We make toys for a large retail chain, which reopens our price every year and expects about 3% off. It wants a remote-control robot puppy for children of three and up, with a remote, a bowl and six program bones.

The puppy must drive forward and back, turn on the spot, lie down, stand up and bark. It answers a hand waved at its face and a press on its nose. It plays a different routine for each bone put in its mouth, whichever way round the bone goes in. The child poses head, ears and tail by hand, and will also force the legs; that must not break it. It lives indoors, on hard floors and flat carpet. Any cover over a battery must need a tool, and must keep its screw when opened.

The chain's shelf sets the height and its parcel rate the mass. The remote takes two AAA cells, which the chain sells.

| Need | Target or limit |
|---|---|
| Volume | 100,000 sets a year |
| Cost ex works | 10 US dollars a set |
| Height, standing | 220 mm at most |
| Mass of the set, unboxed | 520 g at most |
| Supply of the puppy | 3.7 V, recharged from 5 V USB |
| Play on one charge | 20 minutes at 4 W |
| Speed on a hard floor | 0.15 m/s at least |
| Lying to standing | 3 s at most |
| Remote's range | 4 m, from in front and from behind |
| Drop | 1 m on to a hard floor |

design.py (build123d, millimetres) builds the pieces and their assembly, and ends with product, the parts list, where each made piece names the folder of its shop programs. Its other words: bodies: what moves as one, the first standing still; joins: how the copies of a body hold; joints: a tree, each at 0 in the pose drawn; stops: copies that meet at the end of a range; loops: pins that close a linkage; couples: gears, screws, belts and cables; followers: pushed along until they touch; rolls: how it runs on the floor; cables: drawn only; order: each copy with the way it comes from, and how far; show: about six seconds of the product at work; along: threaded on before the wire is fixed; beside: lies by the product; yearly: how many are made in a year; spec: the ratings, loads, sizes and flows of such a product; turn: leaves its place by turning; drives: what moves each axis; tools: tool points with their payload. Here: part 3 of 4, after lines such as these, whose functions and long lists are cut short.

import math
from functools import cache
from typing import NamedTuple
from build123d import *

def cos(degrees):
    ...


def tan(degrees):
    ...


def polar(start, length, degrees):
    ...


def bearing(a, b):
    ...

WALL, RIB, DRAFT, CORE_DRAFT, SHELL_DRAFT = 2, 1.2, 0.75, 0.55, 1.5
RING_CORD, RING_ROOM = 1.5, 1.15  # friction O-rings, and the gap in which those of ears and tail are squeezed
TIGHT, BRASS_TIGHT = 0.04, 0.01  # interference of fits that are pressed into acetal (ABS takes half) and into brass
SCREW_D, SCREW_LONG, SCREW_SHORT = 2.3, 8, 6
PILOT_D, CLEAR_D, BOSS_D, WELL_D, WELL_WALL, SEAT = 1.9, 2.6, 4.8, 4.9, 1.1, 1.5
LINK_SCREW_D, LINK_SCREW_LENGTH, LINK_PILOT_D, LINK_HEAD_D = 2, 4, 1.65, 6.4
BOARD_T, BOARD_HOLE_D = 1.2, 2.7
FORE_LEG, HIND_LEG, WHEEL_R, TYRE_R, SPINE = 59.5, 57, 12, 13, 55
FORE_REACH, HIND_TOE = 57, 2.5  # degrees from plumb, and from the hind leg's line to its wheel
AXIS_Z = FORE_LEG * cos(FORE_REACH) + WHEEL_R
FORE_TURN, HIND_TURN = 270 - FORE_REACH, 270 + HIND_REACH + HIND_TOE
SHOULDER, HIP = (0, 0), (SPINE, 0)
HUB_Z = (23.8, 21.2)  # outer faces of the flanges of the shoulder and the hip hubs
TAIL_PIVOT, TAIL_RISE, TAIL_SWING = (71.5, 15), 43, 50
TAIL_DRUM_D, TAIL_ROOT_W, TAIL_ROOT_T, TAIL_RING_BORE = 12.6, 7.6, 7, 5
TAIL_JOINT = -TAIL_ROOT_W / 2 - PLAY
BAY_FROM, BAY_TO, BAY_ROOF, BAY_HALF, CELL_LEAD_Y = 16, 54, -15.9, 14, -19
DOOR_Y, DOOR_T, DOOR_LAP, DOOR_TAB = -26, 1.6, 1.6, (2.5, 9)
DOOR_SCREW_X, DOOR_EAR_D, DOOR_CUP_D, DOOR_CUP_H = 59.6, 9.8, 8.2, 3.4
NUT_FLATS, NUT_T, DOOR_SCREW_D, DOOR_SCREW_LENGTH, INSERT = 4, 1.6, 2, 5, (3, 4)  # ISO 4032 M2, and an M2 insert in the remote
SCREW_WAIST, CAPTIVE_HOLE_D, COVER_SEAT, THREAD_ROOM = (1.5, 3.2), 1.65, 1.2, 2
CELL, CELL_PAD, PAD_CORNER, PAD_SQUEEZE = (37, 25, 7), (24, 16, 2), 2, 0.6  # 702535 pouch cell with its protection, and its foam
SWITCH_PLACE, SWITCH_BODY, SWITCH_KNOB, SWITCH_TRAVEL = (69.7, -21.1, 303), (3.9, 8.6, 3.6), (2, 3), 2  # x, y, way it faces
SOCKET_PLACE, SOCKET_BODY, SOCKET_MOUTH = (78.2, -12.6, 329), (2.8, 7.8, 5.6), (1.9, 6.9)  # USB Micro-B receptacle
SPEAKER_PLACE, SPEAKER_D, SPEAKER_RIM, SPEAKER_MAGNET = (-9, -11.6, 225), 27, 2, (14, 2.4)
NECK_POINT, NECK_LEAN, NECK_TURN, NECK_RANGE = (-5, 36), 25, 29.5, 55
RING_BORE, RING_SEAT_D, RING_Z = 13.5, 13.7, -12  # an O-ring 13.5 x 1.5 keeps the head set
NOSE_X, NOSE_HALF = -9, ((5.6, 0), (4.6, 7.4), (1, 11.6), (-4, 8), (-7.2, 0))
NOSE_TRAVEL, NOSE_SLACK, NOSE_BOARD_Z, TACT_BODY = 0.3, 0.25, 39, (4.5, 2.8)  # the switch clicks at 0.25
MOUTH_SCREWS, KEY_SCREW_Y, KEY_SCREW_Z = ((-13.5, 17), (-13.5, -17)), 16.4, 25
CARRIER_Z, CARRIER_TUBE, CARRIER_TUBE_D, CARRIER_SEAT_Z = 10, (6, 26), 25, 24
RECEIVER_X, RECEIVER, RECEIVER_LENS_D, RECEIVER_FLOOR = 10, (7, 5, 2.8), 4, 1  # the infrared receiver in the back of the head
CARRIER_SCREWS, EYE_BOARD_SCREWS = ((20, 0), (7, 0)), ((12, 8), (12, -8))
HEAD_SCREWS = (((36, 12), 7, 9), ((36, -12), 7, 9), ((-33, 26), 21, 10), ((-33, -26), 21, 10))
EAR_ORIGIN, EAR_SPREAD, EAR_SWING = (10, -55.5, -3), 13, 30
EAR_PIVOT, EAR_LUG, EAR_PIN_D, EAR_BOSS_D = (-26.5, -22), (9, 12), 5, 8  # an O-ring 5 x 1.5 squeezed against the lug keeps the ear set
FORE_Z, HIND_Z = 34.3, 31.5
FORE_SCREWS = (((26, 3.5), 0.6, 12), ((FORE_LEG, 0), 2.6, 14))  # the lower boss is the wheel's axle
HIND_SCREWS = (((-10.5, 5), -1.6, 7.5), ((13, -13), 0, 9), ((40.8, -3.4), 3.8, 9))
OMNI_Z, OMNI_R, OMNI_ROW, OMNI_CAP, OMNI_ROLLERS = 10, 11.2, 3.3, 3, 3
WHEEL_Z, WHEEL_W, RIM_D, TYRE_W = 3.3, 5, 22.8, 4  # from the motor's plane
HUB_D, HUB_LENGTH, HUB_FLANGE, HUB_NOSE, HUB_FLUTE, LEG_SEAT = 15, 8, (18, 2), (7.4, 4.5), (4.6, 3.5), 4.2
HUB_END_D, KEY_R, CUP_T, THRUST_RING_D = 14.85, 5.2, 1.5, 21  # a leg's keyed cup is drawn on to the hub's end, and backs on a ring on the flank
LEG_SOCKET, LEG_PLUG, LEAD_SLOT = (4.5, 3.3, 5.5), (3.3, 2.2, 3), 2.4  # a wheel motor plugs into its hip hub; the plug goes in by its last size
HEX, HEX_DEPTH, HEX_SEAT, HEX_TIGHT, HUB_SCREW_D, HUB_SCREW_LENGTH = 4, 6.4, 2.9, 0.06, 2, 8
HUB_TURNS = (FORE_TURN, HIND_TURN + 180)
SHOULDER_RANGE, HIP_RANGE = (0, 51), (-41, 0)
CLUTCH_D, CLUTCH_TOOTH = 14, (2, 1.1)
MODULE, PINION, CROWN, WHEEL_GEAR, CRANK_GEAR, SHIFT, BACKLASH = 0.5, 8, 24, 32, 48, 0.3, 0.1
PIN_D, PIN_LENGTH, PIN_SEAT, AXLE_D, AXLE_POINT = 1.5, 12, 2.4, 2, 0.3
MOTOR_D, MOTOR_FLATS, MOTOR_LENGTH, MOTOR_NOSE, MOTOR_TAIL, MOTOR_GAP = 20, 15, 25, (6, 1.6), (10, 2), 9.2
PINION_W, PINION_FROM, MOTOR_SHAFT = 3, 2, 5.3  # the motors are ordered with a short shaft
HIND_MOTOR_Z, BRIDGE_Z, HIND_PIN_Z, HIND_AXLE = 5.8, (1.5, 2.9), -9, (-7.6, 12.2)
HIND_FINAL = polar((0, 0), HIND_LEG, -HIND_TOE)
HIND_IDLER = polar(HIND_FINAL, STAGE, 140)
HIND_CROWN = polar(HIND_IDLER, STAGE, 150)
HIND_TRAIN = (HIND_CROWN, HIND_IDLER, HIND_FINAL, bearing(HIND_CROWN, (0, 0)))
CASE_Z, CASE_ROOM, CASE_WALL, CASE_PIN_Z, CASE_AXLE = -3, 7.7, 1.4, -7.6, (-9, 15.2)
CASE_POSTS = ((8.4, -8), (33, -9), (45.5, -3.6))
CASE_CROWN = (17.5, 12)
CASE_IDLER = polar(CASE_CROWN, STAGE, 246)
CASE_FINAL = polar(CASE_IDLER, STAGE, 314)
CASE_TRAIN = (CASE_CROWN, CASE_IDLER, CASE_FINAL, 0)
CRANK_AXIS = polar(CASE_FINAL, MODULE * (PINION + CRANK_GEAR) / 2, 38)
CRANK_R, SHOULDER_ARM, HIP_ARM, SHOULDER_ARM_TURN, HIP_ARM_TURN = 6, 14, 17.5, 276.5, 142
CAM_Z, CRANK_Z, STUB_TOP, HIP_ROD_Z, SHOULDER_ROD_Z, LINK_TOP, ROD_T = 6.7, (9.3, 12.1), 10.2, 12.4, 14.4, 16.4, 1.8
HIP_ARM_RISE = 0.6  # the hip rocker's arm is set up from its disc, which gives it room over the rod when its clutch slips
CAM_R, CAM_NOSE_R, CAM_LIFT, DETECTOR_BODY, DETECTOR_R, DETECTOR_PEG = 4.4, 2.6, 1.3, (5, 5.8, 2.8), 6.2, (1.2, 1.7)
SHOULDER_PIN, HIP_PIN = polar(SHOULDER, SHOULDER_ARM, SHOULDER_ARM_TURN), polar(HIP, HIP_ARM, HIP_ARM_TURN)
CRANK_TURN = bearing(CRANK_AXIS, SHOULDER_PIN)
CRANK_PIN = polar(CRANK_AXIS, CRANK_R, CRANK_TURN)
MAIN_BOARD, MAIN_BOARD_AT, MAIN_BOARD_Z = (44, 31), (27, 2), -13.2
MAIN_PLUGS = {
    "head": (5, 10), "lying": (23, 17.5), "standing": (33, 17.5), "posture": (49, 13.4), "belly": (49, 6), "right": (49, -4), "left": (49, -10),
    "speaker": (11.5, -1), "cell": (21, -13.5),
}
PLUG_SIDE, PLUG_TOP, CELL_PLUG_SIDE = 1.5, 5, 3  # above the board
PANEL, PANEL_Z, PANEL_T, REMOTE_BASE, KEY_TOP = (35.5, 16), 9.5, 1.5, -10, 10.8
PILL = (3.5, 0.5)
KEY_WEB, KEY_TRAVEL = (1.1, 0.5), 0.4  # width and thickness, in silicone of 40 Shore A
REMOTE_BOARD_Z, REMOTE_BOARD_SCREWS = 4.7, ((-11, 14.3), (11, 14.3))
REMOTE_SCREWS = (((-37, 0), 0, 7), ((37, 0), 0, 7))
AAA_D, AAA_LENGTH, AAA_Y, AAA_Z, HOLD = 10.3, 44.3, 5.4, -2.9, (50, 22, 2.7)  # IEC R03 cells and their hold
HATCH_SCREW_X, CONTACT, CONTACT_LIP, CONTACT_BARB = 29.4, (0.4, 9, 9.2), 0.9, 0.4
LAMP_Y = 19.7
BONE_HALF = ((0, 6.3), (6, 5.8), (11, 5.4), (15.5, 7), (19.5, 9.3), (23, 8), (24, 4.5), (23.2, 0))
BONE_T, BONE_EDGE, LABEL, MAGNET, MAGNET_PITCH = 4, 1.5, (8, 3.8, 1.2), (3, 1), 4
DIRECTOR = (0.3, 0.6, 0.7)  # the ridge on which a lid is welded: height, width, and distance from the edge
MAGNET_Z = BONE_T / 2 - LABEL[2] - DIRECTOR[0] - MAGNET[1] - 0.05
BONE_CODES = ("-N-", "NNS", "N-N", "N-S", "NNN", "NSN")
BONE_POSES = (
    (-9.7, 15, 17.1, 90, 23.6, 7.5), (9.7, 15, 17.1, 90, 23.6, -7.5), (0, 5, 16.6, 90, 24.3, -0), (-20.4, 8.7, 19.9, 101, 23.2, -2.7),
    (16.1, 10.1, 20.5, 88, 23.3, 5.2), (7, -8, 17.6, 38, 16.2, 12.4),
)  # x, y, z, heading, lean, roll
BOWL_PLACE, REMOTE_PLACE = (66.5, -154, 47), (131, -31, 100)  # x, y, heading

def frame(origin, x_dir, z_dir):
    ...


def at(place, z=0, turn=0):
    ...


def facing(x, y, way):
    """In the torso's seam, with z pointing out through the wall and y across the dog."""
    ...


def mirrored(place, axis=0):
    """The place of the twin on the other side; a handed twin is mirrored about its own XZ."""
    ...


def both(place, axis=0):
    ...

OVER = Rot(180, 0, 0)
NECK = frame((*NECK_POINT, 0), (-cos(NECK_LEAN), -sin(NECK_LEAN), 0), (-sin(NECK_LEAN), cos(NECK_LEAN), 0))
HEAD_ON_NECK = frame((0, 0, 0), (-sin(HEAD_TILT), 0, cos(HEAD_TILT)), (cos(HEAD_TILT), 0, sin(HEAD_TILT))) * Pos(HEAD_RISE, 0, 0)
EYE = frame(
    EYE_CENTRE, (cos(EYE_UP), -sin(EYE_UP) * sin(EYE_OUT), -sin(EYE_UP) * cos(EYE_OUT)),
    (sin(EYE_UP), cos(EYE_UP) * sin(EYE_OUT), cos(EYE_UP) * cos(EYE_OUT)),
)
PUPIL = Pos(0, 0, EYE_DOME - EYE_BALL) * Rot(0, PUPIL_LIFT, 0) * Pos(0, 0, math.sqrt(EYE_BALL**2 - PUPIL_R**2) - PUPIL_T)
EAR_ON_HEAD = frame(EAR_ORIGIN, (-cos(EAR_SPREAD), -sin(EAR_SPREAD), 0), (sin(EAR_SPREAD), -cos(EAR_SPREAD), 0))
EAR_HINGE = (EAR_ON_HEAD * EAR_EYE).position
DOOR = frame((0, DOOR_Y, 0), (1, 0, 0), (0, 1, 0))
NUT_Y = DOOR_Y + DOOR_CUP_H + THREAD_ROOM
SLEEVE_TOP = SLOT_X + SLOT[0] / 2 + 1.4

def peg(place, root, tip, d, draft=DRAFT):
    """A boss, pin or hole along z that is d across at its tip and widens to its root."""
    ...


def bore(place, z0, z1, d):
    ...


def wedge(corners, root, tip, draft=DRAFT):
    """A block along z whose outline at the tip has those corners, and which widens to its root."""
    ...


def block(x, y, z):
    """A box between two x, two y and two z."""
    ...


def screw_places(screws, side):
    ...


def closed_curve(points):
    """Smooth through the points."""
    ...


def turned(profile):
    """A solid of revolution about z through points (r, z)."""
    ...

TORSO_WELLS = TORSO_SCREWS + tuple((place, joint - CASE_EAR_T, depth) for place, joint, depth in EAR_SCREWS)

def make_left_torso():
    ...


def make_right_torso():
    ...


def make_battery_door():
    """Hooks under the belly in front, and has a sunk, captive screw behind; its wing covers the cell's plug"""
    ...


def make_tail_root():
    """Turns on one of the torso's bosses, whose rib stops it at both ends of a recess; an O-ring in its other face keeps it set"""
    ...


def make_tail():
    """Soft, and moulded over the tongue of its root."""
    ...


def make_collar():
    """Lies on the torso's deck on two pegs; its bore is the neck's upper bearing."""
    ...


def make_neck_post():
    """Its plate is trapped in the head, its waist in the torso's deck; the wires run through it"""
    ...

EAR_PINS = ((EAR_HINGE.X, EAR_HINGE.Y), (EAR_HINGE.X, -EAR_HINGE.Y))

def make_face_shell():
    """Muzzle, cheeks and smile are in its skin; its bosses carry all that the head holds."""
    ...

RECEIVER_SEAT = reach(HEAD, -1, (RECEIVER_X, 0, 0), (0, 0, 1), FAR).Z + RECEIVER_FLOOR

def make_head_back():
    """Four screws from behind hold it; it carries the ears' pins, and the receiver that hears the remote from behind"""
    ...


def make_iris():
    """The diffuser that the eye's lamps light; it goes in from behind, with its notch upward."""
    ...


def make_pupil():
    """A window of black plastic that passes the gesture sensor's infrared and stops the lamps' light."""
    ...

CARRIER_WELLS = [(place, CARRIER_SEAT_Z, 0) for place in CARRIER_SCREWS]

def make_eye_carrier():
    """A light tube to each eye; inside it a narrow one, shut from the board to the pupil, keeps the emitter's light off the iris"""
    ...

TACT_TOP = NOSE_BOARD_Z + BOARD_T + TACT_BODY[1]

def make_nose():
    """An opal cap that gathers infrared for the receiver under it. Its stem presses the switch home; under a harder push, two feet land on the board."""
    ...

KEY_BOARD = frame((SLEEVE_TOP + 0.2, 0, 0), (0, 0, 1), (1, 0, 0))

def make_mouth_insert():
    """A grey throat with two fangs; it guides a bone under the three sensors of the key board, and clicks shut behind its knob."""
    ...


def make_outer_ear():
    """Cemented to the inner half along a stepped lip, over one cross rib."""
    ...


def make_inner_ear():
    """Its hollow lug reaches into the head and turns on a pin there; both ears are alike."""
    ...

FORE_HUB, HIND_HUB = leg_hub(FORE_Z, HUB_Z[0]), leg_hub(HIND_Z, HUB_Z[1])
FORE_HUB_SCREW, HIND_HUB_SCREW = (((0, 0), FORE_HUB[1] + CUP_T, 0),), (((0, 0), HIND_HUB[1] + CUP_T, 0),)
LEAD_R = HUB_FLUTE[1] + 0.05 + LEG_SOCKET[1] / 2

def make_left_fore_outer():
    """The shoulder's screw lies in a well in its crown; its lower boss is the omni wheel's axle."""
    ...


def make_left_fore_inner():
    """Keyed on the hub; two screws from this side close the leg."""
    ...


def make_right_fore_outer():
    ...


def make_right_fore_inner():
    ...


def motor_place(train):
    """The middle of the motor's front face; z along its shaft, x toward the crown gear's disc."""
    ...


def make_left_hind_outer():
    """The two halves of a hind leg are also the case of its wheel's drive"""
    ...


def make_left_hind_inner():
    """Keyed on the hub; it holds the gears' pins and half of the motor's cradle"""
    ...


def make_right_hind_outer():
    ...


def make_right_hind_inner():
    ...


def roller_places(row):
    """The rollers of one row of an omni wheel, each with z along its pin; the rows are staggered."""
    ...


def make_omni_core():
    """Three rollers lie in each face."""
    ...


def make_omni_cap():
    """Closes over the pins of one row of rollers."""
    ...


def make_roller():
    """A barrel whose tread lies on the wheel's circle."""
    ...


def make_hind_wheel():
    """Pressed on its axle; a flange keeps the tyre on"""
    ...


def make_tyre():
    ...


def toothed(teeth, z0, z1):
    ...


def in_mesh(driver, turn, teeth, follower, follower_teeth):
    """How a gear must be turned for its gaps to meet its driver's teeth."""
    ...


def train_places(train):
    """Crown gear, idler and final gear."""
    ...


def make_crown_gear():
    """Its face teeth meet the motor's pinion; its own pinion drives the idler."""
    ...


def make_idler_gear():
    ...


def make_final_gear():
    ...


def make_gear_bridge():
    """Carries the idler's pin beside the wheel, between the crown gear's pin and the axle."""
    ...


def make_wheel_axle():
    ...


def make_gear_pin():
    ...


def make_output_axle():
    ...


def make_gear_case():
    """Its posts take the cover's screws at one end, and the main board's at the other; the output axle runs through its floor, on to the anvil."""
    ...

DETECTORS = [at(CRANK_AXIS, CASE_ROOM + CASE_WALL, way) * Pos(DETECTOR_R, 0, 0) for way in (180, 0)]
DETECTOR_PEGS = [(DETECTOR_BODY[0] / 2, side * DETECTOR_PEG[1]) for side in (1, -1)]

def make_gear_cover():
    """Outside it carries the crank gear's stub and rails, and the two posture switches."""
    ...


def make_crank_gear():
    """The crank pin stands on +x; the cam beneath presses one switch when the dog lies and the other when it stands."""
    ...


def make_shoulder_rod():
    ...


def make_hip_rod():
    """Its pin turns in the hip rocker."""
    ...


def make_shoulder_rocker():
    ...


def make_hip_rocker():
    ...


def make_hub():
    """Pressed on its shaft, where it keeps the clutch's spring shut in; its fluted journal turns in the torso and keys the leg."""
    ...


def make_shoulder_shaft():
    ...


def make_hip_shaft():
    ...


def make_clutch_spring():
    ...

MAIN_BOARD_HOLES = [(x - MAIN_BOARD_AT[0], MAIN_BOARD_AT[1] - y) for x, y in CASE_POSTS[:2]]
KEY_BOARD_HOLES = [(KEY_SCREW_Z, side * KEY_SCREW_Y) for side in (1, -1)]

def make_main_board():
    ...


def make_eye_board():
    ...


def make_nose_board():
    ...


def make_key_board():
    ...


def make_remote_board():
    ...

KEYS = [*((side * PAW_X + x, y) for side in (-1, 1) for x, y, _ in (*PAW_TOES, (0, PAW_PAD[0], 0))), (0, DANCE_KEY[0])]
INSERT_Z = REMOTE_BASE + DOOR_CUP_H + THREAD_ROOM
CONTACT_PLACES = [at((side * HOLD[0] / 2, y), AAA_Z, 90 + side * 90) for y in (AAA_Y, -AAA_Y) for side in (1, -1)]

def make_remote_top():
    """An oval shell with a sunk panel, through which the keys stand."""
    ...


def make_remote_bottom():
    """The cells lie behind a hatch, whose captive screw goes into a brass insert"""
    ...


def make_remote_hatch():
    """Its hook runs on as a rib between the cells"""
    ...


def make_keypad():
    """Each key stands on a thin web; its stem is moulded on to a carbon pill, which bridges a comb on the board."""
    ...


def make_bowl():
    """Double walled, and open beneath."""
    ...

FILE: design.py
def make_bone():
    """Its magnets lie under an oval lid that is welded in."""
    quarter = list(BONE_HALF)
    half = quarter + [(x, -y) for x, y in quarter[-2::-1]]
    with BuildPart() as bone:
        extrude(closed_curve(half + [(-x, y) for x, y in half[-2:0:-1]]), amount=BONE_T / 2, both=True)
        fillet(bone.edges().filter_by(Plane.XY), BONE_EDGE)
        with BuildSketch(Plane.XY.offset(BONE_T / 2)):
            Ellipse(LABEL[0] + 0.1, LABEL[1] + 0.1)
        extrude(amount=-LABEL[2] - DIRECTOR[0], mode=Mode.SUBTRACT)
        add([bore((k * MAGNET_PITCH, 0), 2, MAGNET_Z, MAGNET[0] + 0.1) for k in (-1, 0, 1)], mode=Mode.SUBTRACT)
    return bone.part


def make_bone_lid():
    """Drawn as moulded, standing on the energy director that melts when it is welded."""
    high, wide, inset = DIRECTOR
    with BuildPart() as lid:
        for way, mode in ((1, Mode.ADD), (-1, Mode.SUBTRACT)):
            for z, half in ((0, wide / 2), (-high, 0.06)):
                with BuildSketch(Plane.XY.offset(z)):
                    Ellipse(LABEL[0] - inset + way * half, LABEL[1] - inset + way * half)
            loft(mode=mode)
        with BuildSketch():
            Ellipse(LABEL[0], LABEL[1])
        extrude(amount=LABEL[2])
    return lid.part


# Bought parts


def bought(*solids, less=()):
    with BuildPart() as part:
        add(list(solids))
        if less:
            add(list(less), mode=Mode.SUBTRACT)
    return part.part


def screw(d, length, head_d, head_h, point=0.8):
    cross = [block((-a, a), (-b, b), (head_h / 3, head_h)) for a, b in ((d / 2, d / 8), (d / 8, d / 2))]
    return bought(
        turned([
            (0, -length), (d / 2 - d * point / 2, -length), (d / 2, d * max(point, 0.1) - length), (d / 2, 0), (head_d / 2, 0),
            (head_d / 2, 0.55 * head_h), (head_d / 3, head_h), (0, head_h),
        ]),
        less=cross,
    )


def make_long_screw():
    return screw(SCREW_D, SCREW_LONG, 4.4, 1.9)


def make_short_screw():
    return screw(SCREW_D, SCREW_SHORT, 4.4, 1.9)


def make_link_screw():
    return bought(screw(LINK_SCREW_D, LINK_SCREW_LENGTH, 3.6, 1.6, 0.3), bore((0, 0), 0, 0.6, LINK_HEAD_D))


def make_hub_screw():
    """Its thread has a nylon patch, which locks it."""
    return screw(HUB_SCREW_D, HUB_SCREW_LENGTH, 4, 1.6, 0.1)


def make_captive_screw():
    waist_d, waist_length = SCREW_WAIST
    waist = bore((0, 0), 0, -waist_length, DOOR_SCREW_D + 1) - bore((0, 0), 0, -waist_length, waist_d)
    return bought(screw(DOOR_SCREW_D, DOOR_SCREW_LENGTH, 4, 1.6, 0.1), less=[waist])


def make_hatch_insert():
    return bought(bore((0, 0), 0, -INSERT[1], INSERT[0]), less=[bore((0, 0), 0, -INSERT[1], DOOR_SCREW_D)])


def make_door_nut():
    return bought(
        wedge([polar((0, 0), NUT_FLATS / 2 / cos(30), 30 + 60 * k) for k in range(6)], 0, NUT_T, 0), less=[bore((0, 0), 0, NUT_T, DOOR_SCREW_D)],
    )


def make_pin():
    with BuildPart() as pin:
        add(bore((0, 0), 0, PIN_LENGTH, PIN_D))
        chamfer(pin.edges().filter_by(GeomType.CIRCLE), 0.15)
    return pin.part


def o_ring(inner):
    return bought(Solid.make_torus((inner + RING_CORD) / 2, RING_CORD / 2))


def make_neck_ring():
    return o_ring(RING_BORE)


def make_ear_ring():
    return o_ring(EAR_PIN_D)


def make_tail_ring():
    return o_ring(TAIL_RING_BORE)


def make_magnet():
    return bought(bore((0, 0), 0, MAGNET[1], MAGNET[0]))


def make_motor():
    """The can of a 130 motor."""
    can = bore((0, 0), 0, -MOTOR_LENGTH, MOTOR_D) & block((-MOTOR_FLATS / 2, MOTOR_FLATS / 2), (-20, 20), (-40, 0))
    return bought(
        can, bore((0, 0), 0, MOTOR_NOSE[1], MOTOR_NOSE[0]), bore((0, 0), -MOTOR_LENGTH, -MOTOR_LENGTH - MOTOR_TAIL[1], MOTOR_TAIL[0]),
        less=[bore((0, 0), -MOTOR_LENGTH, 5, AXLE_D + 0.06)],
    )


def make_motor_shaft():
    return bought(bore((0, 0), 0.1 - MOTOR_LENGTH, MOTOR_SHAFT, AXLE_D))


def make_pinion():
    return bought(toothed(PINION, 0, PINION_W), less=[bore((0, 0), 0, PINION_W, AXLE_D - TIGHT)])


def make_output_pinion():
    return bought(toothed(PINION, 0, PINION_W), less=[bore((0, 0), 0, PINION_W, AXLE_D - BRASS_TIGHT)])


def centred(size, z0, z1):
    return block((-size[0] / 2, size[0] / 2), (-size[1] / 2, size[1] / 2), (z0, z1))


def make_cell():
    with BuildPart() as cell:
        add(centred(CELL, 0, CELL[2]))
        fillet(cell.edges().filter_by(Axis.X), 1.5)
    return cell.part


def make_cell_pad():
    with BuildPart() as pad:
        with BuildSketch():
            RectangleRounded(*CELL_PAD[:2], PAD_CORNER)
        extrude(amount=CELL_PAD[2])
    return pad.part


def make_speaker():
    return bought(
        bore((0, 0), 0, SPEAKER_RIM, SPEAKER_D), bore((0, 0), 0, -SPEAKER_MAGNET[1], SPEAKER_MAGNET[0]), less=[peg((0, 0), SPEAKER_RIM, 1, 12, 78)],
    )


def make_power_switch():
    knob = SWITCH_KNOB[0]
    tags = [Pos(0, y, 0) * centred((0.4, 1), -SWITCH_BODY[2] - 2, -1) for y in (-2, 0, 2)]
    return bought(centred(SWITCH_BODY, -SWITCH_BODY[2], 0), *tags, less=[centred((knob + 0.1, knob + SWITCH_TRAVEL), -1.5, 0)])


def make_power_knob():
    return bought(centred((SWITCH_KNOB[0], SWITCH_KNOB[0]), -1.45, SWITCH_KNOB[1]))


def make_charge_socket():
    tags = [Pos(0, y, 0) * centred((0.4, 1), -SOCKET_BODY[2] - 2, -5) for y in (-1.5, 1.5)]
    return bought(centred(SOCKET_BODY, -SOCKET_BODY[2], 0), *tags, less=[centred(SOCKET_MOUTH, -4, 0) - centred((0.6, 5), -4, -1)])


def make_posture_switch():
    long, wide, high = DETECTOR_BODY
    return bought(
        block((0, long), (-wide / 2, wide / 2), (0, high)), *(bore(spot, 0, -CASE_WALL + 0.1, DETECTOR_PEG[0]) for spot in DETECTOR_PEGS),
        less=[Pos(0, 0, high / 2) * Rot(0, 90, 0) * bore((0, 0), 0, 3, 1.56)],
    )


def make_posture_plunger():
    return bought(turned([(0, 0), (0.4, 0.1), (0.75, 0.6), (0.75, 3), (0, 3)]))


def make_nose_switch():
    return bought(centred((TACT_BODY[0],) * 2, 0, TACT_BODY[1]), less=[bore((0, 0), 0.8, TACT_BODY[1], 2.06)])

def make_nose_plunger():
    return bought(bore((0, 0), -1.2, NOSE_TRAVEL, 2), bore((0, 0), NOSE_TRAVEL, NOSE_TRAVEL + 0.6, 2.8))


def make_infrared_lamp():
    return bought(bore((0, 0), 0, 1, 3.8), bore((0, 0), 1, 3.66, 3), Pos(0, 0, 3.66) * Solid.make_sphere(1.5, angle1=0), centred((3, 0.5), -4, 0))


def make_rear_receiver():
    """Its lens looks along -z; its legs are bent the other way."""
    tags = Pos(0.3 - RECEIVER[0] / 2, 0, 0) * centred((0.4, 4), 1, RECEIVER[2] + 3)
    return bought(centred(RECEIVER, 0, RECEIVER[2]), Solid.make_sphere(RECEIVER_LENS_D / 2, angle2=0), tags)


def make_leg_socket():
    return bought(centred(LEG_SOCKET, -LEG_SOCKET[2], 0), less=[centred([size - TIGHT for size in LEG_PLUG], -LEG_PLUG[2], 0)])


def make_leg_plug():
    return bought(centred(LEG_PLUG, -LEG_PLUG[2], CUP_T))


def make_carbon_pill():
    return bought(bore((0, 0), 0, PILL[1], PILL[0]))


def make_aaa_cell():
    r = AAA_D / 2
    return bought(turned([(0, 0), (r - 0.4, 0), (r, 0.5), (r, 42.6), (r - 0.4, 43.1), (1.85, 43.1), (1.85, AAA_LENGTH), (0, AAA_LENGTH)]))


def contact(*tip):
    """A plate whose tag passes through the hold's roof, and snaps over it with a barb."""
    (thick, wide, high), roof = CONTACT, HOLD[2] - AAA_Z
    barb = [(0, -1, roof + RIB + 0.05), (-CONTACT_BARB, -1, roof + RIB + 0.05), (0, -1, roof + 1.8)]
    return bought(
        block((0, thick), (-wide / 2, wide / 2), (roof - high, roof)), block((0, thick), (-1, 1), (0, roof + 1.8)),
        Solid.extrude(Face(Wire.make_polygon(barb)), (0, 2, 0)), Rot(0, 90, 0) * turned(tip),
    )


def make_plus_contact():
    return contact((0, 0), (2, 0), (1.5, 1), (0, 1))


def make_spring_contact():
    """A conical coil on a plate, as it sits against the cell."""
    length = HOLD[0] - AAA_LENGTH - 1
    return contact((2.9, 0), (3.4, 0), (2.2, length), (1.7, length))


# Where the pieces stand: x to the dog's left, y toward its tail

BODY = frame((0, 0, AXIS_Z), (0, 1, 0), (1, 0, 0))
FORE_LEGS, HIND_LEGS = both(BODY * at(SHOULDER, FORE_Z, FORE_TURN)), both(BODY * at(HIP, HIND_Z, HIND_TURN))
CASE, BAY, COLLAR = BODY * Pos(0, 0, CASE_Z), BODY * DOOR * Pos((BAY_FROM + BAY_TO) / 2, 0, DOOR_T), BODY * NECK
POST = COLLAR * Rot(0, 0, NECK_TURN)
SKULL = POST * HEAD_ON_NECK
MAIN = BODY * at(MAIN_BOARD_AT, MAIN_BOARD_Z) * OVER
EYE_BOARD = SKULL * Pos(0, 0, CARRIER_Z - 0.6 - BOARD_T)
SWITCH, SOCKET, SPEAKER = (BODY * facing(*place) for place in (SWITCH_PLACE, SOCKET_PLACE, SPEAKER_PLACE))
HANDSET, BOWL = at(REMOTE_PLACE[:2], -REMOTE_BASE, REMOTE_PLACE[2]), at(BOWL_PLACE[:2], 0, BOWL_PLACE[2])
BONES = [BOWL * at((x, y), z, heading) * Rot(0, -lean, 0) * Rot(roll, 0, 0) for x, y, z, heading, lean, roll in BONE_POSES]


def sides(start, *places):
    """Those places on the left, and then on the right."""
    return [both(start * place)[side] for side in (0, 1) for place in places]


DRIVE = HIND_LEGS[0] * Pos(0, 0, HIND_MOTOR_Z)
MOTORS = [*both(DRIVE * motor_place(HIND_TRAIN)), CASE * motor_place(CASE_TRAIN)]
CROWNS, IDLERS, FINALS = ([*both(DRIVE * a), CASE * b] for a, b in zip(train_places(HIND_TRAIN), train_places(CASE_TRAIN)))
BRIDGE = DRIVE * Pos(0, 0, sum(BRIDGE_Z) / 2)
WHEELS = both(DRIVE * at(HIND_FINAL, WHEEL_Z))
OMNIS = both(FORE_LEGS[0] * at((FORE_LEG, 0), OMNI_Z, FORE_REACH))
ROLLERS = [omni * place for omni in OMNIS for row in (1, -1) for place in roller_places(row)]
HUBS = [hub for axis, z, turn in zip((SHOULDER, HIP), HUB_Z, HUB_TURNS) for hub in both(BODY * at(axis, z, turn))]
LEG_SOCKETS = both(HIND_LEGS[0] * Pos(0, -LEAD_R, HIND_HUB[1] - 0.1))
COVER_SCREWS = [
    place * Pos(0, 0, DOOR_CUP_H - COVER_SEAT) for place in (BODY * DOOR * Pos(DOOR_SCREW_X, 0, 0), HANDSET * Pos(HATCH_SCREW_X, 0, REMOTE_BASE))
]
KEYPAD = HANDSET * Pos(0, 0, REMOTE_BOARD_Z + BOARD_T)
OUTPUT_PINION = BODY * at(CASE_FINAL, CRANK_Z[0] - 0.1, in_mesh(CRANK_AXIS, CRANK_TURN, CRANK_GEAR, CASE_FINAL, PINION))
GEAR_PINS = sides(DRIVE, at(HIND_CROWN, HIND_PIN_Z), at(HIND_IDLER, HIND_PIN_Z)) + [
    CASE * at(place, CASE_PIN_Z) for place in (CASE_CROWN, CASE_IDLER)
]
PLUNGERS = [CASE * place * Pos(CAM_R + lift - DETECTOR_R, 0, DETECTOR_BODY[2] / 2) * Rot(0, 90, 0) for place, lift in zip(DETECTORS, (CAM_LIFT, 0))]
LINK_SCREWS = [
    BODY * at(place, z) for place, z in ((CRANK_AXIS, STUB_TOP), (CRANK_PIN, LINK_TOP), (SHOULDER_PIN, LINK_TOP), (HIP_PIN, LINK_TOP + HIP_ARM_RISE))
]
HUB_SCREWS = sides(FORE_LEGS[0], *screw_places(FORE_HUB_SCREW, 1)) + sides(HIND_LEGS[0], *screw_places(HIND_HUB_SCREW, 1))
MAGNETS = [
    bone * Pos(k * MAGNET_PITCH, 0, MAGNET_Z) for bone, code in zip(BONES, BONE_CODES)
    for k, pole in enumerate(code, -1) if pole != "-"
]
AAA_CELLS = [HANDSET * CONTACT_PLACES[k] * Pos(HOLD[0] - AAA_LENGTH - 1, 0, 0) * Rot(0, 90, 0) for k in (1, 2)]

if __name__ == "__main__":
    long_screw, short_screw, pin, bone = make_long_screw(), make_short_screw(), make_pin(), make_bone()
    outer_ear, inner_ear, ear_ring, iris, pupil = make_outer_ear(), make_inner_ear(), make_ear_ring(), make_iris(), make_pupil()
    omni_core, omni_cap, roller, hind_wheel, tyre = make_omni_core(), make_omni_cap(), make_roller(), make_hind_wheel(), make_tyre()
    motor, motor_shaft, pinion, hub, spring = make_motor(), make_motor_shaft(), make_pinion(), make_hub(), make_clutch_spring()
    crown_gear, idler_gear, final_gear, bridge, wheel_axle = make_crown_gear(), make_idler_gear(), make_final_gear(), make_gear_bridge(), make_wheel_axle()
    link_screw, posture_switch, posture_plunger, gear_pin = make_link_screw(), make_posture_switch(), make_posture_plunger(), make_gear_pin()
    aaa_cell, plus_contact, spring_contact, hub_screw = make_aaa_cell(), make_plus_contact(), make_spring_contact(), make_hub_screw()
    bone_lid, magnet = make_bone_lid(), make_magnet()
    captive_screw, leg_socket, leg_plug, pill = make_captive_screw(), make_leg_socket(), make_leg_plug(), make_carbon_pill()
    assembly = Compound(children=[
        BODY * make_left_torso(),  # Left torso-1
        BODY * make_right_torso(),  # Right torso-1
        *[BODY * place * long_screw for place in screw_places(TORSO_WELLS, -1)],  # Torso screw
        BODY * DOOR * make_battery_door(),  # Battery door-1
        COVER_SCREWS[0] * OVER * captive_screw,  # Door screw-1
        BODY * DOOR * Pos(DOOR_SCREW_X, 0, NUT_Y - DOOR_Y) * make_door_nut(),  # Door nut-1
        BAY * make_cell_pad(),  # Cell pad-1
        BAY * Pos(0, 0, CELL_PAD[2] - PAD_SQUEEZE) * make_cell(),  # Cell-1
        SWITCH * make_power_switch(),  # Power switch-1
        SWITCH * Pos(0, SWITCH_TRAVEL / 2, 0) * make_power_knob(),  # Power knob-1
        SOCKET * make_charge_socket(),  # Charge socket-1
        SPEAKER * make_speaker(),  # Speaker-1
        BODY * at(TAIL_PIVOT) * make_tail_root(),  # Tail root-1
        BODY * at(TAIL_PIVOT) * make_tail(),  # Tail-1
        BODY * at(TAIL_PIVOT, TAIL_JOINT + RING_ROOM / 2) * make_tail_ring(),  # Tail ring-1
        CASE * make_gear_case(),  # Gear case-1
        CASE * make_gear_cover(),  # Gear cover-1
        *[CASE * at(place, CASE_ROOM + CASE_WALL) * long_screw for place in CASE_POSTS],  # Case screw
        MAIN * make_main_board(),  # Main board-1
        *[MAIN * at(place, BOARD_T) * short_screw for place in MAIN_BOARD_HOLES],  # Main board screw
        *[place * motor for place in MOTORS],  # Motor
        *[place * motor_shaft for place in MOTORS],  # Motor shaft
        *[place * Pos(0, 0, PINION_FROM) * pinion for place in MOTORS],  # Pinion
        *[place * crown_gear for place in CROWNS],  # Crown gear
        *[place * idler_gear for place in IDLERS],  # Idler gear
        *[place * final_gear for place in FINALS],  # Final gear
        *[place * gear_pin for place in GEAR_PINS],  # Gear pin
        FINALS[2] * make_output_axle(),  # Output axle-1
        OUTPUT_PINION * make_output_pinion(),  # Output pinion-1
        BODY * at(CRANK_AXIS, 0, CRANK_TURN) * make_crank_gear(),  # Crank gear-1
        BODY * at(CRANK_PIN, SHOULDER_ROD_Z, bearing(CRANK_PIN, SHOULDER_PIN)) * make_shoulder_rod(),  # Shoulder rod-1
        BODY * at(CRANK_PIN, HIP_ROD_Z, bearing(CRANK_PIN, HIP_PIN)) * make_hip_rod(),  # Hip rod-1
        BODY * at(SHOULDER, 0, SHOULDER_ARM_TURN) * make_shoulder_rocker(),  # Shoulder rocker-1
        BODY * at(HIP, 0, HIP_ARM_TURN) * make_hip_rocker(),  # Hip rocker-1
        *[place * link_screw for place in LINK_SCREWS],  # Link screw
        *[CASE * place * posture_switch for place in DETECTORS],  # Posture switch
        *[place * posture_plunger for place in PLUNGERS],  # Posture plunger
        BODY * at(SHOULDER, 0, FORE_TURN) * make_shoulder_shaft(),  # Shoulder shaft-1
        BODY * at(HIP, 0, HIND_TURN) * make_hip_shaft(),  # Hip shaft-1
        *[BODY * at(axis, HUB_NOSE[1] - z) * spring for axis, z in zip((SHOULDER, HIP), HUB_Z)],  # Clutch spring
        *[place * hub for place in HUBS],  # Hub
        *[place * hub_screw for place in HUB_SCREWS],  # Hub screw
        *[place * leg_socket for place in LEG_SOCKETS],  # Leg socket
        *[place * leg_plug for place in LEG_SOCKETS],  # Leg plug
        FORE_LEGS[0] * make_left_fore_outer(),  # Left fore outer-1
        FORE_LEGS[0] * make_left_fore_inner(),  # Left fore inner-1
        FORE_LEGS[1] * make_right_fore_outer(),  # Right fore outer-1
        FORE_LEGS[1] * make_right_fore_inner(),  # Right fore inner-1
        *[place * long_screw for place in sides(FORE_LEGS[0], *screw_places(FORE_SCREWS, -1))],  # Foreleg screw
        *[place * omni_core for place in OMNIS],  # Omni core
        *[place * turn * omni_cap for place in OMNIS for turn in (Rot(), Rot(0, 180, 0))],  # Omni cap
        *[place * roller for place in ROLLERS],  # Roller
        *[place * Pos(0, 0, -PIN_LENGTH / 2) * pin for place in ROLLERS],  # Roller pin
        HIND_LEGS[0] * make_left_hind_outer(),  # Left hind outer-1
        HIND_LEGS[0] * make_left_hind_inner(),  # Left hind inner-1
        HIND_LEGS[1] * make_right_hind_outer(),  # Right hind outer-1
        HIND_LEGS[1] * make_right_hind_inner(),  # Right hind inner-1
        *[place * long_screw for place in sides(HIND_LEGS[0], *screw_places(HIND_SCREWS, -1))],  # Hind leg screw
        *[place * bridge for place in (BRIDGE, mirrored(BRIDGE) * OVER)],  # Gear bridge
        *[place * wheel_axle for place in FINALS[:2]],  # Wheel axle
        *[place * hind_wheel for place in WHEELS],  # Hind wheel
        *[place * Pos(0, 0, TYRE_W / 2) * tyre for place in WHEELS],  # Tyre
        COLLAR * make_collar(),  # Collar-1
        POST * make_neck_post(),  # Neck post-1
        POST * Pos(0, 0, RING_Z) * make_neck_ring(),  # O ring-1
        SKULL * make_face_shell(),  # Face shell-1
        SKULL * make_head_back(),  # Head back-1
        SKULL * Pos(RECEIVER_X, 0, RECEIVER_SEAT) * make_rear_receiver(),  # Rear receiver-1
        *[SKULL * place * long_screw for place in screw_places(HEAD_SCREWS, -1)],  # Head screw
        *[SKULL * place * outer_ear for place in both(EAR_ON_HEAD, 1)],  # Outer ear
        *[SKULL * place * inner_ear for place in both(EAR_ON_HEAD, 1)],  # Inner ear
        *[SKULL * at(place, EAR_HINGE.Z + (EAR_LUG[1] + RING_ROOM) / 2) * ear_ring for place in EAR_PINS],  # Ear ring
        *[SKULL * place * iris for place in both(EYE, 1)],  # Iris
        *[SKULL * place * PUPIL * pupil for place in both(EYE, 1)],  # Pupil
        SKULL * make_eye_carrier(),  # Eye carrier-1
        *[SKULL * place * long_screw for place in screw_places(CARRIER_WELLS, -1)],  # Carrier screw
        EYE_BOARD * make_eye_board(),  # Eye board-1
        *[EYE_BOARD * at(place) * OVER * short_screw for place in EYE_BOARD_SCREWS],  # Eye board screw
        SKULL * make_nose(),  # Nose-1
        SKULL * Pos(0, 0, NOSE_BOARD_Z) * make_nose_board(),  # Nose board-1
        SKULL * Pos(NOSE_X, 0, NOSE_BOARD_Z + BOARD_T) * make_nose_switch(),  # Nose switch-1
        SKULL * Pos(NOSE_X, 0, TACT_TOP) * make_nose_plunger(),  # Nose plunger-1
        SKULL * make_mouth_insert(),  # Mouth insert-1
        *[SKULL * at(place, NOSE_BOARD_Z - SEAT) * OVER * long_screw for place in MOUTH_SCREWS],  # Mouth screw
        SKULL * KEY_BOARD * make_key_board(),  # Key board-1
        *[SKULL * KEY_BOARD * at(place, BOARD_T) * short_screw for place in KEY_BOARD_HOLES],  # Key board screw
        HANDSET * make_remote_bottom(),  # Remote bottom-1
        HANDSET * make_remote_top(),  # Remote top-1
        *[HANDSET * place * long_screw for place in screw_places(REMOTE_SCREWS, -1)],  # Remote screw
        HANDSET * Pos(0, 0, REMOTE_BOARD_Z) * make_remote_board(),  # Remote board-1
        *[HANDSET * at(place, REMOTE_BOARD_Z + BOARD_T) * short_screw for place in REMOTE_BOARD_SCREWS],  # Remote board screw
        KEYPAD * make_keypad(),  # Keypad-1
        *[KEYPAD * at(place, KEY_TRAVEL) * pill for place in KEYS],  # Carbon pill
        HANDSET * Pos(0, LAMP_Y, 0) * Rot(-90, 0, 0) * make_infrared_lamp(),  # Infrared lamp-1
        *[HANDSET * CONTACT_PLACES[k] * plus_contact for k in (0, 3)],  # Plus contact
        *[HANDSET * CONTACT_PLACES[k] * spring_contact for k in (1, 2)],  # Spring contact
        *[place * aaa_cell for place in AAA_CELLS],  # AAA cell
        HANDSET * make_remote_hatch(),  # Remote hatch-1
        COVER_SCREWS[1] * OVER * captive_screw,  # Hatch screw-1
        HANDSET * Pos(HATCH_SCREW_X, 0, INSERT_Z) * OVER * make_hatch_insert(),  # Hatch insert-1
        BOWL * make_bowl(),  # Bowl-1
        BONES[0] * bone,  # Mint bone-1
        BONES[1] * bone,  # White bone-1
        BONES[2] * bone,  # Pink bone-1
        BONES[3] * bone,  # Purple bone-1
        BONES[4] * bone,  # Blue bone-1
        BONES[5] * bone,  # Teal bone-1
        *[place * Pos(0, 0, BONE_T / 2 - LABEL[2]) * bone_lid for place in BONES],  # Bone lid
        *[place * magnet for place in MAGNETS],  # Magnet
    ])


def spot(place, *point):
    return [round(v, 3) for v in (place * Pos(*point or (0, 0, 0))).position]


def toward(place, *way):
    return [round(v, 5) for v in ((place * Pos(*way or (0, 0, 1))).position - place.position).normalized()]


def copies(name, *numbers):
    return [f"{name}-{k}" for k in numbers]


def every(name, count):
    return copies(name, *range(1, count + 1))


def made(material, finish, *names, folder=None):
    return {name: {"folder": folder or name.lower().replace(" ", "_"), "material": material, "finish": finish} for name in names}


def stock(what, *names, **words):
    return {name: {"bought": what, **words} for name in names}


def hinge(name, on, place, moves=None, **words):
    return {"name": name, "type": "hinge", "on": on, "moves": moves or name, "at": spot(place), "axis": toward(place), **words}


def slide(name, on, place, way, travel, **words):
    return {"name": name, "type": "slide", "on": on, "moves": name, "at": spot(place), "axis": toward(place, *way), "range": travel, **words}


def put(names, place, way=(0, 0, 1), travel=30):
    return {"put": [names] if isinstance(names, str) else names, "from": toward(place, *way), "travel": travel}


def group(name, first, *steps):
    return {"group": name, "steps": [{"put": [first] if isinstance(first, str) else first}, *steps]}


def wire(d, colour, corners):
    """One wire through corners (body, point), each rounded to three and a half diameters."""
    through = []
    for k, (body, corner) in enumerate(corners):
        before, after = corner - corners[max(k - 1, 0)][1], corners[min(k + 1, len(corners) - 1)][1] - corner
        bend = 3.5 * d * tan(before.get_angle(after) / 2) if before.length and after.length else 0
        for leg, sign in ((before, -1), (after, 1)):
            if leg.length:
                through.append([
                    body, [round(v, 2) for v in corner + leg.normalized() * sign * min(bend, 0.48 * leg.length)],
                    [round(v, 3) for v in leg.normalized()],
                ])
    return {"d": d, "finish": f"{colour} plastic", "through": through}


def loom(d, colours, *stretches):
    """Wires side by side; a stretch is a body, a frame, the step from wire to wire, and corners in that frame."""
    return [
        wire(
            d, colour,
            [
                (body, (place * Pos(Vector(corner) + Vector(step) * (k - (len(colours) - 1) / 2))).position) for body, place, step, *run in stretches
                for corner in run
            ],
        )
        for k, colour in enumerate(colours)
    ]


def plug(name, height=PLUG_SIDE, dx=0, dy=0):
    return MAIN_PLUGS[name][0] + dx, MAIN_PLUGS[name][1] + dy, MAIN_BOARD_Z - BOARD_T - height


def wheel_leads(name, side, *onward):
    """From the motor in a slack loop to its plug; and from the socket in the hip hub, with slack, to the main board."""
    thigh, tag, end = BODY * at(HIP, 0, HIND_TURN), HIND_Z + HIND_MOTOR_Z, HUB_Z[1] + HUB_LENGTH - 0.1
    in_leg = loom(
        THIN, PAIR, ("hind legs", thigh, (0, 0, -side), *((x, y, side * tag) for x, y in ((8.4, -6.8), (5, -15.5), (-6.5, -14)))),
        ("hind legs", thigh, (0.7, 0, -side * 0.7), (0, -LEAD_R - 0.6, side * (tag - 1))),
        ("hind legs", thigh, (1, 0, 0), (0, -LEAD_R, side * (end + CUP_T))),
    )
    mouth = end - LEG_SOCKET[2]
    way_out = ((LEAD_R, mouth), (LEAD_R, mouth - 0.9), (CLUTCH_D / 2 + 1.2, HUB_Z[1] - HUB_FLANGE[1]), (CLUTCH_D / 2 + 1.4, HUB_Z[1] - 4.5))
    return in_leg + loom(
        THIN, PAIR, ("hind legs", thigh, (1, 0, 0), *((0, -r, side * z) for r, z in way_out)), *onward,
        ("torso", BODY, (0, -1, 0), plug(name, dx=3.5), plug(name)),
    )


DOWN, SIDES = (0, 0, -1), ("left", "right")
FINE, THIN, PAIR, RAINBOW = 0.6, 0.7, ("red", "black"), ("red", "black", "orange", "yellow", "green", "blue", "purple", "grey", "white", "brown")
EYE_PLUG_Z, KEY_PLUG_X = CARRIER_Z - 0.6 - BOARD_T - PLUG_SIDE, SLEEVE_TOP + 0.2 + BOARD_T + PLUG_SIDE
TAG_X, TAG_Z = HOLD[0] / 2 - 0.8, REMOTE_BOARD_Z - 0.4
PALE, ROSE, WHITE, BLACK = "#f9c9dd plastic", "#ee7fa8 plastic", "#f6f6f6 plastic", "#1e1e20 plastic"
BONE_COLOURS = {
    "Mint bone": "#9fe6d2", "White bone": "#f0ecf0", "Pink bone": "#f490cc", "Purple bone": "#b05cd0", "Blue bone": "#b8dbe8", "Teal bone": "#22b4dc",
}
MAGNETS_BEFORE = [len("".join(BONE_CODES[:k]).replace("-", "")) for k in range(len(BONE_CODES) + 1)]
BONE_MAGNETS = [copies("Magnet", *range(first + 1, last + 1)) for first, last in zip(MAGNETS_BEFORE, MAGNETS_BEFORE[1:])]
BONE_RESTS = {
    "Mint bone": ["Bowl"], "White bone": ["Bowl"], "Pink bone": ["Bowl", "Mint bone", "White bone"], "Purple bone": ["Bowl", "Mint bone"],
    "Blue bone": ["White bone", "Pink bone"], "Teal bone": ["Purple bone", "Blue bone"],
}
TRAINS = (("left", "hind legs"), ("right", "hind legs"), ("posture", "torso"))
LEFTWARD = [place if toward(place)[0] > 0 else place * OVER for place in (*FINALS, *IDLERS, *CROWNS, *OMNIS)]
MOTOR_NAME = f"130 brushed DC motor 3.7 V 0.5 A 7100 rpm with suppression capacitor and a short shaft, {MOTOR_SHAFT} proud of the can"
MOTOR_STALL, MOTOR_RPM, GEAR_SHARE = 0.0012, 7100, 0.85  # N m and free speed at 3.7 V; what each mesh passes on
WHEEL_RATIO = CROWN / PINION * (WHEEL_GEAR / PINION) ** 2
CRANK_RATIO = WHEEL_RATIO * CRANK_GEAR / PINION


def drive(joint, motor, ratio, meshes):
    stall = MOTOR_STALL * ratio * GEAR_SHARE**meshes
    return {
        "joint": joint, "by": [f"Motor-{motor}", f"Motor shaft-{motor}"], "rated": round(0.4 * stall, 3), "peak": round(stall, 3),
        "speed": round(6 * MOTOR_RPM / ratio),
    }


def motor_steps(k):
    return group(f"motor {k}", [f"Motor-{k}", f"Motor shaft-{k}"], put(f"Pinion-{k}", MOTORS[k - 1]))


def foreleg_steps(k, side):
    leg, omni, first = FORE_LEGS[k - 1], OMNIS[k - 1], 6 * (k - 1)
    rollers = [group(f"roller {n}", f"Roller-{n}", put(f"Roller pin-{n}", ROLLERS[n - 1])) for n in range(first + 1, first + 7)]
    rows = [
        step for cap, way in ((0, (0, 0, 1)), (1, DOWN))
        for step in (*(put(f"@roller {first + 3 * cap + n}", omni, way) for n in (1, 2, 3)), put(f"Omni cap-{2 * k - 1 + cap}", omni, way))
    ]
    closing = [put(f"@omni {k}", leg, DOWN), put(f"{side} fore inner-1", leg, DOWN), put(copies("Foreleg screw", 2 * k - 1, 2 * k), leg, DOWN)]
    return [*rollers, group(f"omni {k}", f"Omni core-{k}", *rows), group(f"foreleg {k}", f"{side} fore outer-1", *closing)]


def hind_leg_steps(k, side):
    leg = HIND_LEGS[k - 1]
    parts = [
        copies("Gear pin", 2 * k - 1, 2 * k), f"@axle {k}", f"Crown gear-{k}", f"Idler gear-{k}", f"@motor {k}", f"Gear bridge-{k}", f"@wheel {k}",
        f"{side} hind outer-1",
    ]
    return [
        motor_steps(k), group(f"axle {k}", f"Final gear-{k}", put(f"Wheel axle-{k}", leg)),
        group(f"wheel {k}", f"Hind wheel-{k}", put(f"Tyre-{k}", leg, DOWN)),
        group(
            f"hind leg {k}", f"{side} hind inner-1", *(put(part, leg, travel=40) for part in parts),
            put(copies("Hind leg screw", 3 * k - 2, 3 * k - 1, 3 * k), leg, DOWN),
        ),
    ]


def bone_steps(k, name):
    return group(name, f"{name}-1", put(BONE_MAGNETS[k], BONES[k]), put(f"Bone lid-{k + 1}", BONES[k]))


product = {
    "name": "Remote-control robot puppy toy",
    "yearly": 100000,
    "pieces": {
        **made("ABS", PALE, "Left torso", "Right torso", "Battery door", "Face shell", "Head back", "Neck post"),
        **made(
            "ABS", ROSE, "Collar", "Tail root",
            *(f"{side} {leg} {half}" for side in ("Left", "Right") for leg in ("fore", "hind") for half in ("outer", "inner")),
        ),
        **made(
            "ABS", WHITE, "Outer ear", "Inner ear", "Gear case", "Gear cover", "Omni core", "Omni cap", "Remote top", "Remote bottom",
            "Remote hatch", "Bone lid",
        ),
        **made("ABS", "#85878a plastic", "Mouth insert"),
        **made("ABS", BLACK, "Eye carrier"),
        **made("PC", "#48b4dc plastic", "Iris"),
        **made("PC", BLACK, "Pupil"),
        **made("PC", WHITE, "Nose"),
        **made("TPE", ROSE, "Tail"),
        **made("TPE", "#38383a rubber", "Tyre"),
        **made("silicone", "#22a8d4 rubber", "Keypad"),
        **made("foam", "black foam", "Cell pad"),
        **made("PP", "#e8a8cf plastic", "Bowl"),
        **{name: made("ABS", f"{colour} plastic", name, folder="bone")[name] for name, colour in BONE_COLOURS.items()},
        **made(
            "acetal (POM)", WHITE, "Crown gear", "Idler gear", "Final gear", "Crank gear", "Gear bridge", "Shoulder rod", "Hip rod",
            "Shoulder rocker", "Hip rocker", "Hub", "Roller", "Hind wheel",
        ),
        **made("cold-heading steel C10C", "steel", "Wheel axle", "Output axle", "Gear pin"),
        **made("free-cutting steel 11SMnPb30", "steel", "Shoulder shaft", "Hip shaft"),
        **made("spring steel", "steel", "Clutch spring"),
        **made("FR4", "green", "Main board", "Eye board", "Nose board", "Key board", "Remote board"),
        **stock(
            f"TAPPING {SCREW_D}x{SCREW_LONG}", "Torso screw", "Case screw", "Foreleg screw", "Hind leg screw", "Head screw", "Carrier screw",
            "Mouth screw", "Remote screw",
        ),
        **stock(f"TAPPING {SCREW_D}x{SCREW_SHORT}", "Main board screw", "Eye board screw", "Key board screw", "Remote board screw"),

        **stock(
            "washer-head screw for plastics 2 x 4", "Link screw", finish="zinc steel", material="steel", grams=0.3,
            threads=[{"male": True, "d": LINK_SCREW_D, "pitch": -0.9, "from": [0, 0, 0], "to": [0, 0, -LINK_SCREW_LENGTH]}],
        ),
        **stock(f"ISO7045 M{HUB_SCREW_D}x{HUB_SCREW_LENGTH}", "Hub screw"),
        **stock(
            "captive pan-head screw M2 x 5 with a waisted shank", "Door screw", "Hatch screw", finish="zinc steel", material="steel", grams=0.25,
            threads=[{"male": True, "d": DOOR_SCREW_D, "pitch": 0.4, "from": [0, 0, -SCREW_WAIST[1]], "to": [0, 0, -DOOR_SCREW_LENGTH]}],
        ),
        **stock(f"ISO4032 M{DOOR_SCREW_D}", "Door nut"),
        **stock(f"INSERT M{DOOR_SCREW_D}x{INSERT[1]}", "Hatch insert"),
        **stock(f"ISO2338 {PIN_D}x{PIN_LENGTH}", "Roller pin"),
        **stock(f"ORING {RING_BORE}x{RING_CORD}", "O ring"),
        **stock(f"ORING {EAR_PIN_D}x{RING_CORD}", "Ear ring"),
        **stock(f"ORING {TAIL_RING_BORE}x{RING_CORD}", "Tail ring"),
        **stock("MAGNET 3x1", "Magnet"),
        **stock("CELL AAA", "AAA cell"),
        **stock("infrared LED 3 mm 940 nm 0.1 W", "Infrared lamp", finish="clear", material="acrylic", grams=0.1),
        **stock("infrared receiver TSOP38238, 38 kHz", "Rear receiver", finish=BLACK, material="PC", grams=0.3),
        **stock("micro wire-to-wire socket, 2 poles, 1 A", "Leg socket", finish=WHITE, material="PA6", grams=0.1),
        **stock("micro wire-to-wire plug, 2 poles, 1 A", "Leg plug", finish=WHITE, material="PA6", grams=0.05),
        **stock("conductive carbon pill 3.5 x 0.5", "Carbon pill", finish="black rubber", material="silicone", grams=0.01),
        **stock(MOTOR_NAME, "Motor", finish="zinc steel", material="steel", grams=16),
        **stock(MOTOR_NAME, "Motor shaft", finish="steel", material="steel", grams=0.7),
        **stock("pinion module 0.5, 8 teeth, for 2 mm shafts", "Pinion", finish=WHITE, material="acetal (POM)", grams=0.05),
        **stock("brass pinion module 0.5, 8 teeth, for 2 mm shafts", "Output pinion", finish="brass", material="brass C360", grams=0.3),
        **stock(
            "lithium polymer battery 702535 3.7 V 0.5 Ah with protection and thermistor", "Cell", finish="aluminium", material="aluminium", grams=12,
        ),
        **stock("speaker 27 mm 8 ohm 0.5 W", "Speaker", finish=BLACK, material="steel", grams=5),
        **stock("slide switch SS12D00", "Power switch", "Power knob", finish=BLACK, material="ABS"),
        **stock("USB Micro-B socket with solder tags", "Charge socket", finish="steel", material="steel", grams=0.3),
        **stock("detector switch with plunger, 1.8 mm travel", "Posture switch", "Posture plunger", finish=BLACK, material="ABS"),
        **stock("tactile switch 4.5 x 4.5", "Nose switch", "Nose plunger", finish=BLACK, material="ABS"),
        **stock("AAA battery contact, barbed plus plate", "Plus contact", finish="nickel", material="steel", grams=0.3, flexible=True),
        **stock("AAA battery contact, barbed minus spring", "Spring contact", finish="nickel", material="spring steel", grams=0.4, flexible=True),
    },
    # A rocker moves with its hubs only until its clutch slips; a forced leg then goes on past its range, to the floor or a lug
    "bodies": {
        "torso": ["Left torso-1"],
        "forelegs": [
            "Shoulder shaft-1", "Shoulder rocker-1", "Link screw-3", "Clutch spring-1", "Left fore outer-1", "Left fore inner-1",
            "Right fore outer-1", "Right fore inner-1", *every("Hub", 2), *every("Hub screw", 2), *every("Foreleg screw", 4),
        ],
        "hind legs": [
            "Hip shaft-1", "Hip rocker-1", "Clutch spring-2", "Left hind outer-1", "Left hind inner-1", "Right hind outer-1", "Right hind inner-1",
            *copies("Hub", 3, 4), *copies("Hub screw", 3, 4), *every("Hind leg screw", 6), *every("Motor", 2), *every("Gear pin", 4),
            *every("Gear bridge", 2), *every("Leg socket", 2), *every("Leg plug", 2),
        ],
        "crank": ["Crank gear-1", "Link screw-2"],
        "shoulder rod": ["Shoulder rod-1"],
        "hip rod": ["Hip rod-1", "Link screw-4"],
        "posture output": ["Output axle-1", "Final gear-3", "Output pinion-1"],
        **{f"{side} wheel": [f"{name}-{k}" for name in ("Wheel axle", "Final gear", "Hind wheel", "Tyre")] for k, side in enumerate(SIDES, 1)},
        **{
            f"{train} {part}": [f"{name}-{k}" for name in names] for k, (train, _) in enumerate(TRAINS, 1)
            for part, names in (("idler", ["Idler gear"]), ("crown", ["Crown gear"]), ("rotor", ["Motor shaft", "Pinion"]))
        },
        **{
            f"{side} omni wheel": [f"Omni core-{k}", *copies("Omni cap", 2 * k - 1, 2 * k), *copies("Roller pin", *range(6 * k - 5, 6 * k + 1))]
            for k, side in enumerate(SIDES, 1)
        },
        **{f"roller {k}": [f"Roller-{k}"] for k in range(1, len(ROLLERS) + 1)},
        "head": [
            "Neck post-1", "O ring-1", "Face shell-1", "Head back-1", "Eye carrier-1", "Eye board-1", "Nose board-1", "Nose switch-1",
            "Mouth insert-1", "Key board-1", "Rear receiver-1", *every("Head screw", 4),
            *(
                copy for name in ("Ear ring", "Iris", "Pupil", "Carrier screw", "Eye board screw", "Mouth screw", "Key board screw")
                for copy in every(name, 2)
            ),
        ],
        **{f"{side} ear": [f"Inner ear-{k}", f"Outer ear-{k}"] for k, side in enumerate(SIDES, 1)},
        "tail": ["Tail root-1", "Tail-1"],
        "nose": ["Nose-1", "Nose plunger-1"],
        "power knob": ["Power knob-1"],
        "lying plunger": ["Posture plunger-1"],
        "standing plunger": ["Posture plunger-2"],
    },
    # The bones' lids are welded by ultrasound; ears and eyes are joined with solvent cement
    "joins": [
        *[[f"Pinion-{k}", f"Motor shaft-{k}", "press"] for k in (1, 2, 3)],
        *[[f"{name}-{k}", f"Wheel axle-{k}", "press"] for name in ("Final gear", "Hind wheel") for k in (1, 2)],
        *[[f"Tyre-{k}", f"Hind wheel-{k}", "press"] for k in (1, 2)],  # stretched on
        *[[name, "Output axle-1", "press"] for name in ("Final gear-3", "Output pinion-1")],
        *[[f"Gear pin-{k + 1}", ("Left hind inner-1", "Right hind inner-1", "Gear case-1")[k // 2], "press"] for k in range(6)],
        *[[f"Hub-{k + 1}", ("Shoulder shaft-1", "Hip shaft-1")[k // 2], "press"] for k in range(4)],
        *[[f"Leg plug-{k}", f"Leg socket-{k}", "press"] for k in (1, 2)],
        *[[f"{name}-{k}", "Remote bottom-1", "snap"] for name in ("Plus contact", "Spring contact") for k in (1, 2)],
        *[["Keypad-1", pill, "overmould"] for pill in every("Carbon pill", len(KEYS))],
        ["Hatch insert-1", "Remote bottom-1", "press"], ["Rear receiver-1", "Head back-1", "glue"],
        *[[f"Omni cap-{k + 1}", f"Omni core-{k // 2 + 1}", "glue"] for k in range(4)],
        *[[f"Posture switch-{k}", "Gear cover-1", "glue"] for k in (1, 2)],
        *[
            [f"{a}-{k}", b.format(k), how]
            for a, b, how in (("Outer ear", "Inner ear-{}", "glue"), ("Pupil", "Iris-{}", "glue"), ("Iris", "Face shell-1", "glue")) for k in (1, 2)
        ],
        ["Tail-1", "Tail root-1", "overmould"], ["Cell pad-1", "Battery door-1", "glue"], ["Nose switch-1", "Nose board-1", "solder"],
        *[[f"Bone lid-{k}", f"{name}-1", "weld"] for k, name in enumerate(BONE_COLOURS, 1)],
        *[[f"{name}-1", f"{under}-1", "rests"] for name, unders in BONE_RESTS.items() for under in unders],
    ],
    "joints": [
        hinge("crank", "torso", BODY * at(CRANK_AXIS, CRANK_Z[0])),
        hinge("shoulder", "torso", BODY * at(SHOULDER), "forelegs", range=list(SHOULDER_RANGE)),
        hinge("hip", "torso", BODY * at(HIP), "hind legs", range=list(HIP_RANGE)),
        hinge("shoulder rod", "crank", BODY * at(CRANK_PIN, SHOULDER_ROD_Z)),
        hinge("hip rod", "crank", BODY * at(CRANK_PIN, HIP_ROD_Z)),
        *[
            hinge(name, on, LEFTWARD[k])
            for k, (name, on) in enumerate((("left wheel", "hind legs"), ("right wheel", "hind legs"), ("posture output", "torso")))
        ],
        *[
            hinge(f"{train} {part}", on, places[k]) for k, (train, on) in enumerate(TRAINS)
            for part, places in (("idler", LEFTWARD[3:]), ("crown", LEFTWARD[6:]), ("rotor", MOTORS))
        ],
        *[hinge(f"{side} omni wheel", "forelegs", place) for side, place in zip(SIDES, LEFTWARD[9:])],
        *[hinge(f"roller {k + 1}", f"{SIDES[k // 6]} omni wheel", place) for k, place in enumerate(ROLLERS)],
        hinge(
            "neck", "torso", COLLAR * Pos(0, 0, RING_Z), "head", range=[-NECK_RANGE - NECK_TURN, NECK_RANGE - NECK_TURN],
            holds_by=["O ring-1", "Collar-1"],
        ),
        *[
            hinge(f"{side} ear", "head", SKULL * at(place, EAR_HINGE.Z) * turn, range=[0, EAR_SWING], holds_by=[f"Ear ring-{k}", f"Inner ear-{k}"])
            for k, side, place, turn in zip((1, 2), SIDES, EAR_PINS, (Rot(), OVER))
        ],
        hinge("tail", "torso", BODY * at(TAIL_PIVOT), range=[-TAIL_SWING, 0], holds_by=["Tail ring-1", "Tail root-1"]),
        slide("nose", "head", SKULL * Pos(NOSE_X, 0, TACT_TOP), DOWN, [0, NOSE_TRAVEL]),
        slide("power knob", "torso", SWITCH, (0, -1, 0), [0, SWITCH_TRAVEL], holds_by=["Power knob-1", "Power switch-1"]),
        slide("lying plunger", "torso", PLUNGERS[0], (0, 0, 1), [-CAM_LIFT, 0]),
        slide("standing plunger", "torso", PLUNGERS[1], (0, 0, 1), [0, CAM_LIFT]),
    ],
    "stops": [
        *[
            {"joint": "neck", "at": side * NECK_RANGE - NECK_TURN, "between": ["Neck post-1", torso]}
            for side, torso in ((1, "Left torso-1"), (-1, "Right torso-1"))
        ],
        *[{"joint": f"{side} ear", "at": EAR_SWING, "between": [f"Inner ear-{k}", "Head back-1"]} for k, side in enumerate(SIDES, 1)],
        {"joint": "nose", "at": NOSE_TRAVEL, "between": ["Nose plunger-1", "Nose switch-1"]},
        *[{"joint": "tail", "at": end, "between": ["Tail root-1", "Left torso-1"]} for end in (-TAIL_SWING, 0)],
    ],
    "loops": [
        {"between": ["shoulder rod", "forelegs"], "at": spot(BODY, *SHOULDER_PIN, SHOULDER_ROD_Z), "axis": toward(BODY)},
        {"between": ["hip rod", "hind legs"], "at": spot(BODY, *HIP_PIN, SHOULDER_ROD_Z + HIP_ARM_RISE), "axis": toward(BODY)},
    ],
